Subject: Busbar for a row of three motor protectors

Hello,

Our panel builders wire three motor protectors side by side from one three-phase supply. Looping nine wires is slow, and phases get swapped. We want an insulated three-phase pin busbar that goes into all nine line terminals in one push. We expect to sell 50,000 a year as a low-priced accessory, so cost matters a great deal.

The breakers (IEC 60947-4-1) stand at 45 mm centres, so the row is 135 mm wide. Poles are 14.4 mm apart, with the middle pole on each breaker's centreline. The screw terminals take a 2 mm square pin, bare for 10 to 12 mm, through a mouth 3.5 mm square. Group spacing must hold to ±0.2 mm, and all tips must lie within 0.5 mm of one line.

The bar must stay inside the row's width, within 35 mm from pin tips to top and 15 mm front to back. Only the terminals carry it, so keep it under 65 g. Fitters push with up to 100 N.

It works at 690 V AC, 50/60 Hz, with 6 kV impulse. It carries 64 A in all and up to 32 A to each breaker. The supply arrives through a separate feeder terminal at any one group. In 40 °C air the conductors must stay below 100 °C. Upstream protection limits a 50 kA fault at 400 V to a 10 kA peak.

Between phases we need 8 mm through air and 14 mm over any surface or joint. Every bar must pass 2.5 kV between phases and to foil around the outside. Insulation must be flame class V-0, and the fitted bar must be finger-safe (IP20).

We make wiring accessories, with moulding, machining, presswork, joining, plating and assembly in house or nearby, and the usual suppliers of metal stock, plastics, fasteners and tooling.

Regards,
Product manager, panel accessories

---

## Nine terminals, three phases, one push

Each phase must join every third pin. The pins stand at 0, 14.4 and 28.8 mm, and the pattern repeats at 45 and 90 mm. Three cases set the design:

- **Current:** with the supply at an end group and that breaker idle, all 64 A passes one pin and one rail per phase.
- **Fault:** 10 kA peak in neighbouring conductors.
- **Fitting:** a 100 N push, which one pin may take alone if it meets its terminal first.

The pins must lie in one row, yet the three conductors that join them must pass each other. That crossing is the main problem.

## Getting three conductors past each other

I stack three flat rails, one above another, behind the row of pins. The legs of the upper rails come down in front of the lower ones. Each rail is 6.5 × 2 mm and the pitch is 4 mm, which leaves 2 mm of solid plastic between rails. The rail fronts are also 2 mm behind the backs of the passing pins.

| Choice | Alternative, sized | Why it loses |
|---|---|---|
| Flat rails, stacked | The same rails on edge, one above another | 3 × 6.5 + 2 × 2 + 3 mm of walls = 26.5 mm, on 16.5 mm of leg: 43 mm high against 35 |
| | Rails on edge, one behind another | The spine is about 12.5 mm deep and fits, but the outer rails' pins must be offset 4 mm to reach one row. That takes a second, bent shape of comb |
| Rail with separate wire pins | One-piece combs stamped from sheet, rails on edge | About 32% of the sheet becomes product, or 50% with two combs interlocked. Rail and wire use about 70% |
| 13 mm² rail | 20 mm², 10 × 2 mm | Depth becomes 16.5 mm against 15, and about 21 g is added, which breaks the 65 g limit |
| Insulation in one shot | Slotted housing with a cover | Its seam joins rails 2 mm apart. A 14 mm surface path needs barriers about 6 mm deep, so the bar grows to 19 mm |

All three rails are the same part, each moved one pole to the right. The body follows them in three tiers, each 96 mm long. Filling out the stepped ends would add 28.8 × 13 × 9 = 3,370 mm³ of resin, over a third more, and insulate nothing.

## Copper from terminal to terminal

The rail carries 64 / 13 = 4.9 A/mm², and 64 / 12 = 5.3 A/mm² at the notch nearest an end feed. The terminal fixes the pin at 2 mm square, or 3.97 mm² after its 0.2 mm corner radii. It runs at 8 A/mm² for one breaker, but at 16 A/mm² where it passes the whole 64 A. That pin is the hot spot.

Each rail has three lugs. A lug sits behind its pin and to the right of it, so the pin locates in a corner on two faces. Welding both faces through the 2 mm thickness gives about 7 mm², more than the pin's own section. Behind the pin the lug is 4 × 2 = 8 mm².

The pins are 28, 24 and 20 mm long, each ending flush with the top of its rail. The lowest weld is still 6.7 mm above the bare length, which helps the pin keep its temper.

If one pin takes the whole 100 N along its axis, it sees 100 / 3.97 = 25 MPa and its weld 100 / 7 = 14 MPa. Half-hard copper yields at about 200 MPa. Softened by the weld, it still holds to about 60 MPa, or 35 MPa in shear.

In a fault, rails 4 mm apart push on each other with 2×10⁻⁷ × 10,000² / 0.004 = 5,000 N/m, or 5 N/mm. Spread over 6.5 mm of width, that is 0.8 MPa on the plastic.

## Sleeves that close the terminal mouths

Each leg has a 3.8 × 4 mm sleeve that leaves 11.3 mm of pin bare. Its end tapers to 2.8 × 3 mm over 1.2 mm. It enters the 3.5 mm mouth by about 0.6 mm and stops there, so the sleeve is both the end stop and the finger guard.

The sleeves run at least 5.2 mm up to the spine. The surface path between neighbouring pins is therefore about 10.6 + 2 × 5.2 = 21 mm. This leg, the bare pin and the 13 mm stack add up to the 29.5 mm height.

## Holding the rails while the plastic flows

Loose rails would drift in the mould and thin the insulation. Plastic spacers would hold them, but would leave seams between phases. Instead, steel supports clamp each rail at two places, midway between its pins: a fork from behind and a blade from the front. The fork drops into a notch 0.5 mm deep, which also fixes the rail lengthwise. The supports withdraw while the resin is molten, and resin fills their room.

What remains is six pairs of marks, 0.7 mm deep, in the rear face. Supports of different phases stand at least 14.4 mm apart, so each place where the resin knits belongs to one phase only.

## Materials and processes at 50,000 a year

| Piece | Count | Material | Process | What it asks of the shape |
|---|---|---|---|---|
| Rail | 3 | Half-hard OFHC copper | Stamped from 10.5 × 2 mm coil, tumbled | Flat, one outline for all phases, rounded lug roots, no burrs towards the insulation |
| Pin L1, 28 mm | 3 | OFHC copper | Cut from drawn square wire, tumbled | Constant section, with smooth sides for the mould to seal on |
| Pin L2, 24 mm | 3 | OFHC copper | The same | The same |
| Pin L3, 20 mm | 3 | OFHC copper | The same | The same |
| Body | 1 | PBT-GF30 V0 | Insert moulded over the combs | 0.75° of draft both ways from the spine's front face, no undercuts |

One die makes all 150,000 rails a year. Oxygen-free copper suits the laser weld. Coil, square wire, resin and card trays are bought in. The bar has no fasteners, because the breakers' own screws clamp it.

## From strip and wire to a tested bar

1. Stamp the rails, cut the pins, then tumble and clean both.
2. Weld three pins of one length to each rail, in a jig that sets the tips in line.
3. Lay combs L1, L2 and L3 in the mould's lower, front half, each one pole further right.
4. Close the mould, inject from behind, withdraw the supports, pack, cool and eject.
5. Gauge the pins, check continuity of each phase, and test at 2.5 kV.
6. Lay each bar in its card tray, held by the spine.

## Check against the brief

| Target | Verdict |
|---|---|
| Pins 2 mm square, bare for 10 to 12 mm | Met: 11.3 mm |
| Groups at 45 ±0.2 mm, tips within 0.5 mm | Nominally exact; to be tested by gauge |
| Inside the 135 mm row | Met: 124.8 mm long, with 6.2 and 4.0 mm left at the ends |
| 35 mm high, 15 mm deep | Met: 29.5 and 13 mm |
| Under 65 g | Met: about 57 g, of which copper is 4.7 cm³ × 8.9 = 42 g |
| 100 N push | Met for a push in line with the pins: 25 MPa in a single pin, against 200 MPa. Missed for a push on the spine, whose middle is 6.5 mm behind them: a pin that takes it alone sees 100 × 6.5 / 1.33 = 490 MPa and bends. The body needs raised push pads on its L1 heads, in line with the pins, which aren't in the model yet |
| 8 mm through air, 14 mm over surfaces | Met: 12.4 and about 21 mm |
| Copper below 100 °C at 64 A | To be tested: estimated at 89 °C fed at an end, 75 °C fed in the middle |
| 10 kA peak | To be tested |
| 690 V, 6 kV impulse, 2.5 kV test | To be tested |
| V-0 | To be tested: the resin is a V0 grade, but the sleeves' ends thin to 0.4 mm |
| IP20 | Met with all nine pins in terminals; missed where a breaker is left out, as there is no cover yet |
| Low cost | Not costed: metal, resin, tooling, welding and moulding must be priced at 50,000 a year before release |

These weak spots remain:

- **Feed point:** above 50 °C in the panel, a full 64 A should enter at the middle group.
- **Loose pins:** one pin yields at about 200 × 1.33 / 11.3 = 24 N sideways on its tip, so each bar is packed in a card tray that holds it by the spine and keeps the pins clear of the walls.
- **Thin plastic:** the wall is about 0.8 mm at the left end of each rail, and 0.4 mm beside the pin at the sleeve's tapered end.
- **Support timing:** if the supports withdraw too early the rails can move, and if too late the resin may not knit. The first shots must be sectioned.
- **Unused pins:** they need a separate cover, because a breaker left out or taken away leaves three bare pins live at 690 V. The bar can't go on sale until we also offer a finger-safe cover for one group's pins, which isn't in the model. Still to be worked out are its grip on smooth pins and tapered sleeves, and a 14 mm surface path between phases through its sockets.
- **Repair:** a burnt bar is replaced whole.

design.py (build123d, millimetres) builds the pieces and their assembly, and ends with product, the parts list, where each made piece names the folder of its shop programs. Its other words: bodies: what moves as one, the first standing still; joins: how the copies of a body hold; order: each copy with the way it comes from, and how far; stands: false if it is held, hung or bolted down; mounted: what a wall, door or bench holds; part_of: the larger machine; yearly: how many are made in a year; spec: the ratings, loads, sizes and flows of such a product; tools: tool points with their payload.

FILE: design.py
"""Three-phase pin busbar for three motor protectors: three copper combs in one moulding."""
import math

from build123d import *


# Pins mate with motor protectors' screw terminals (IEC 60947-4-1, the maker's own pole pitch).
BREAKERS = 3
BREAKER_PITCH = 45
PHASES = range(3)
POLE_PITCH = 14.4
PIN_WIDTH = 2
PIN_LENGTH = 11.3
PIN_RADIUS = 0.2  # on the corners of the drawn square wire
PIN_X = [n * BREAKER_PITCH for n in range(BREAKERS)]

# Body; sizes in threes are for L1, L2 and L3, from the top down
HEIGHT = 29.5
TIER_HEIGHT = (4.5, 4, 4.5)
SPINE_DEPTH = 9
SLEEVE_WIDTH = 3.8
SLEEVE_DEPTH = 4
NOSE_LENGTH = 1.2
NOSE_TAPER = 0.5
HEAD_WIDTH = 6
HEAD_TOP = (HEIGHT, 26.5, 22.2)
HEAD_HEIGHT = (4, 5.3, 5.2)
GUSSET_HEIGHT = (2.2, 1.7, 0)
CORNER_WIDTH, CORNER_HEIGHT = 1.2, 2  # cut corners of the middle head
CORNER_RADIUS = 0.5
BLEND = 0.3
DRAFT = 0.75  # both ways from the spine's front face
SPINE_FRONT = SLEEVE_DEPTH / 2
SPINE_BACK = SPINE_FRONT + SPINE_DEPTH
TIER_TOP = [HEIGHT - sum(TIER_HEIGHT[:phase]) for phase in PHASES]
TIER_LENGTH = PIN_X[-1] + HEAD_WIDTH
SPINE_MIDDLE = TIER_TOP[1] - TIER_HEIGHT[1] / 2
PARTING = Plane.XZ.offset(-SPINE_FRONT)

# Rails, the same for all phases
STRIP = 2
RAIL_WIDTH = 6.5  # 13 mm2 for 64 A
RAIL_PITCH = 4
FRONT_WALL = 1
LUG_WIDTH = 4  # fills a head, with twice the pin's section
ROOT_RADIUS = 1  # where a lug leaves its rail
LUG_RADIUS = 0.5
RAIL_START = -PIN_WIDTH / 2
RAIL_LENGTH = PIN_X[-1] + LUG_WIDTH
RAIL_FRONT = SPINE_FRONT + FRONT_WALL
RAIL_BACK = RAIL_FRONT + RAIL_WIDTH
RAIL_Z = [SPINE_MIDDLE + (1 - phase) * RAIL_PITCH for phase in PHASES]
WIRE_LENGTH = [z + STRIP / 2 for z in RAIL_Z]

# While the body's mould fills, steel supports clamp each rail between its lugs: a fork in a notch of the rear edge,
# a blade on the front edge. They withdraw while the resin is molten, so the insulation is one closed piece
FORK_WIDTH, FORK_HEIGHT = 3, 4
FORK_REACH = 0.7  # of its prongs over the rail, and the depth of their marks in the rear face
LEAD_IN = 20  # degrees, on prongs, notches and the mould's grooves
NOTCH_DEPTH = 0.5
FLARE = math.tan(math.radians(LEAD_IN))
NOTCH_FLOOR = RAIL_BACK - NOTCH_DEPTH
SUPPORT_X = [x + BREAKER_PITCH / 2 for x in PIN_X[:-1]]

RAIL_PLACES = [Pos(phase * POLE_PITCH, 0, RAIL_Z[phase]) for phase in PHASES]
PIN_PLACES = [[Pos(x + phase * POLE_PITCH, 0, 0) for x in PIN_X] for phase in PHASES]
SUPPORT_PLACES = [place * Pos(x, 0, 0) for place in RAIL_PLACES for x in SUPPORT_X]


def flanks(builder):
    """The faces of a prism that run along the mould's pull, Y."""
    return builder.faces().sort_by(Axis.Y)[1:-1]


def make_rail():
    """A flat bar with a lug for each pin, which is welded into the lug's corner. Origin: the first pin's seat."""
    with BuildPart() as rail:
        with BuildSketch() as outline:
            with Locations((RAIL_START, RAIL_FRONT)):
                Rectangle(RAIL_LENGTH, RAIL_WIDTH, align=Align.MIN)
            # Lugs
            with Locations([(x + RAIL_START, RAIL_FRONT) for x in PIN_X]):
                Rectangle(LUG_WIDTH, RAIL_FRONT + PIN_WIDTH / 2, align=(Align.MIN, Align.MAX))
            fillet(outline.vertices().group_by(Axis.Y)[1], ROOT_RADIUS)
            fillet(outline.vertices().group_by(Axis.Y)[0], LUG_RADIUS)
            # Seats: each touches its pin on two faces
            with Locations([(x + PIN_WIDTH / 2, PIN_WIDTH / 2) for x in PIN_X]):
                RectangleRounded(LUG_WIDTH, LUG_WIDTH, PIN_RADIUS, align=Align.MAX, mode=Mode.SUBTRACT)
            # Notches for the mould's forks
            with Locations([(x, RAIL_BACK - NOTCH_DEPTH / 2) for x in SUPPORT_X]):
                Trapezoid(FORK_WIDTH + 2 * NOTCH_DEPTH * FLARE, NOTCH_DEPTH, 90 - LEAD_IN, rotation=180,
                          mode=Mode.SUBTRACT)
        extrude(amount=STRIP / 2, both=True)
    return rail.part


def make_pin(phase):
    """A length of square wire, from the terminal to the top of that phase's rail. Origin: the tip."""
    with BuildPart() as pin:
        with BuildSketch():
            RectangleRounded(PIN_WIDTH, PIN_WIDTH, PIN_RADIUS)
        extrude(amount=WIRE_LENGTH[phase])
    return pin.part


def prongs():
    """The two prongs of a fork. Origin: the middle of the floor between them."""
    with BuildPart() as pair:
        with BuildSketch(Plane.YZ):
            Polygon((0, STRIP / 2), (0, FORK_HEIGHT / 2), (-FORK_REACH, FORK_HEIGHT / 2),
                    (-FORK_REACH, STRIP / 2 + FORK_REACH * FLARE), align=None)
        extrude(amount=FORK_WIDTH / 2, both=True)
        mirror(about=Plane.XY)
    return pair.part


def sleeve(phase):
    """The head and sleeve over one leg of that phase, standing on the spine's front face."""
    side, top = SLEEVE_WIDTH / 2, HEAD_TOP[phase]
    right, chin = HEAD_WIDTH - side, top - HEAD_HEIGHT[phase]
    crown = [(right, top), (-side, top)]
    if phase == 1:
        crown = [(right, top - CORNER_HEIGHT), (right - CORNER_WIDTH, top),
                 (CORNER_WIDTH - side, top), (-side, top - CORNER_HEIGHT)]
    with BuildPart() as leg:
        with BuildSketch(PARTING) as outline:
            Polygon((-side, PIN_LENGTH), (side, PIN_LENGTH), (side, chin - GUSSET_HEIGHT[phase]),
                    (right, chin), *crown, align=None)
            fillet(outline.vertices().sort_by(Axis.Y)[2:], CORNER_RADIUS)
        extrude(amount=SLEEVE_DEPTH)
        draft(flanks(leg).sort_by(Axis.Z)[1:], PARTING, DRAFT)
        end = leg.faces().sort_by(Axis.Z)[0]
        chamfer(end.edges(), NOSE_TAPER, NOSE_LENGTH, reference=end)
        fillet(leg.faces().sort_by(Axis.Y)[0].edges(), BLEND)
    return leg.part


def envelope():
    """The body's outer shape, which is also the room in its mould."""
    sleeves = [place * sleeve(phase) for phase in PHASES for place in PIN_PLACES[phase]]
    mark = prongs()
    # Three tiers, each one pole further along
    with BuildSketch(PARTING) as tiers:
        for phase in PHASES:
            with Locations((phase * POLE_PITCH - SLEEVE_WIDTH / 2, TIER_TOP[phase])):
                Rectangle(TIER_LENGTH, TIER_HEIGHT[phase], align=(Align.MIN, Align.MAX))
        fillet(tiers.vertices(), CORNER_RADIUS)
    # Blends round the sleeves' roots, run on a wide wall and trimmed to the tiers
    with BuildPart() as roots:
        with Locations((0, SPINE_FRONT, HEIGHT / 2)):
            Box(3 * TIER_LENGTH, SPINE_DEPTH, HEIGHT, align=(Align.CENTER, Align.MIN, Align.MIN))
        add(sleeves)
        wall = roots.faces().filter_by(Plane.XZ).sort_by(SortBy.AREA)[-2]
        fillet([edge for edge in wall.edges() if edge.is_interior], BLEND)
        extrude(tiers.sketch, amount=2 * BLEND, mode=Mode.INTERSECT)
    with BuildPart() as shape:
        extrude(tiers.sketch, amount=-SPINE_DEPTH)
        draft(flanks(shape), PARTING, -DRAFT)
        fillet(shape.faces().sort_by(Axis.Y)[-1].edges(), BLEND)
        add(sleeves)
        add(roots.part)
        # Marks of the withdrawn forks
        with Locations(SUPPORT_PLACES), Locations((0, SPINE_BACK, 0)):
            add(mark, mode=Mode.SUBTRACT)
    return shape.part


def inserts():
    """The three welded combs that are laid in the body's mould."""
    return [*(place * make_rail() for place in RAIL_PLACES),
            *(place * make_pin(phase) for phase in PHASES for place in PIN_PLACES[phase])]


def make_body():
    """The insulation, moulded over the combs in one shot. Origin: the tip of pin 1."""
    outside, combs = envelope(), inserts()
    with BuildPart() as body:
        add(outside)
        add(combs, mode=Mode.SUBTRACT)
    return body.part


if __name__ == "__main__":
    assembly = Compound(children=[
        Location() * make_body(),  # Body-1
        *[place * make_rail() for place in RAIL_PLACES],  # Rail
        *[place * make_pin(0) for place in PIN_PLACES[0]],  # Pin L1
        *[place * make_pin(1) for place in PIN_PLACES[1]],  # Pin L2
        *[place * make_pin(2) for place in PIN_PLACES[2]],  # Pin L3
    ])

RAILS = [f"Rail-{phase + 1}" for phase in PHASES]
PHASE_PINS = [[f"Pin L{phase + 1}-{n + 1}" for n in range(BREAKERS)] for phase in PHASES]
PINS = sum(PHASE_PINS, [])
RESIN = "PBT-GF30 V0"
COPPER = "copper OFHC"  # half-hard C10200, oxygen-free for welding
PALE_COPPER = "#c8ab92 copper"  # the bare metal's tint; the pins have no coat

product = {
    "name": "Three-phase pin busbar for motor protectors",
    "yearly": 50000,
    "pieces": {
        "Body": {"folder": "body", "material": RESIN, "finish": "black plastic"},
        "Rail": {"folder": "rail", "material": COPPER, "finish": PALE_COPPER},
        "Pin L1": {"folder": "pin_l1", "material": COPPER, "finish": PALE_COPPER},
        "Pin L2": {"folder": "pin_l2", "material": COPPER, "finish": PALE_COPPER},
        "Pin L3": {"folder": "pin_l3", "material": COPPER, "finish": PALE_COPPER},
    },
    "bodies": {"busbar": ["Body-1", *RAILS, *PINS]},
    "joins": [
        # Flush laser welds from above, through both faces of the seat (7 mm2), in a jig that sets the tips in line
        *[[pin, RAILS[phase], "weld"] for phase in PHASES for pin in PHASE_PINS[phase]],
        *[["Body-1", copy, "overmould"] for copy in RAILS + PINS],
    ],
    "order": [
        *[{"group": f"comb L{phase + 1}",
           "steps": [{"put": [RAILS[phase]]}, {"put": PHASE_PINS[phase], "from": [0, -1, 0], "travel": 5}]}
          for phase in PHASES],
        # Into the mould's front half, which lies below: pins in their grooves, rails on the blades
        *[{"put": [f"@comb L{phase + 1}"], "from": [0, 1, 0], "travel": 15} for phase in PHASES],
        {"put": ["Body-1"], "from": [0, 1, 0], "travel": 20},
    ],
    "stands": False,
    "mounted": PINS,  # the breakers' terminals clamp them
    "part_of": "row of three motor protectors",
    "spec": {
        "volts": 690, "amps": 64, "hz": 50, "bil_kv": 6,
        "ka": 50,  # prospective, at 400 V, behind protection that limits it to 10 kA peak
        "watts_lost": 3.3, "cooling": "AN",  # 64 A in at one end, 32 A out at each of the other breakers
        "celsius": [-25, 100],  # of the bar itself, from cold store to full load
        "ip": 20,  # only with all nine pins in terminals
        "grams": 54, "size": [125, 13, HEIGHT],
        "mates": [[copy, "motor starter comb"] for copy in PINS],
        # The screws that release the bar are the breakers' own
        "swap": {"pull": [0, 0, 1], "grip": "Body-1", "release": "terminal screws", "live": False, "tools": True},
        "loads": [{"on": "Body-1", "newtons": 100, "way": [0, 0, -1]}],  # pushed home by hand
    },
}
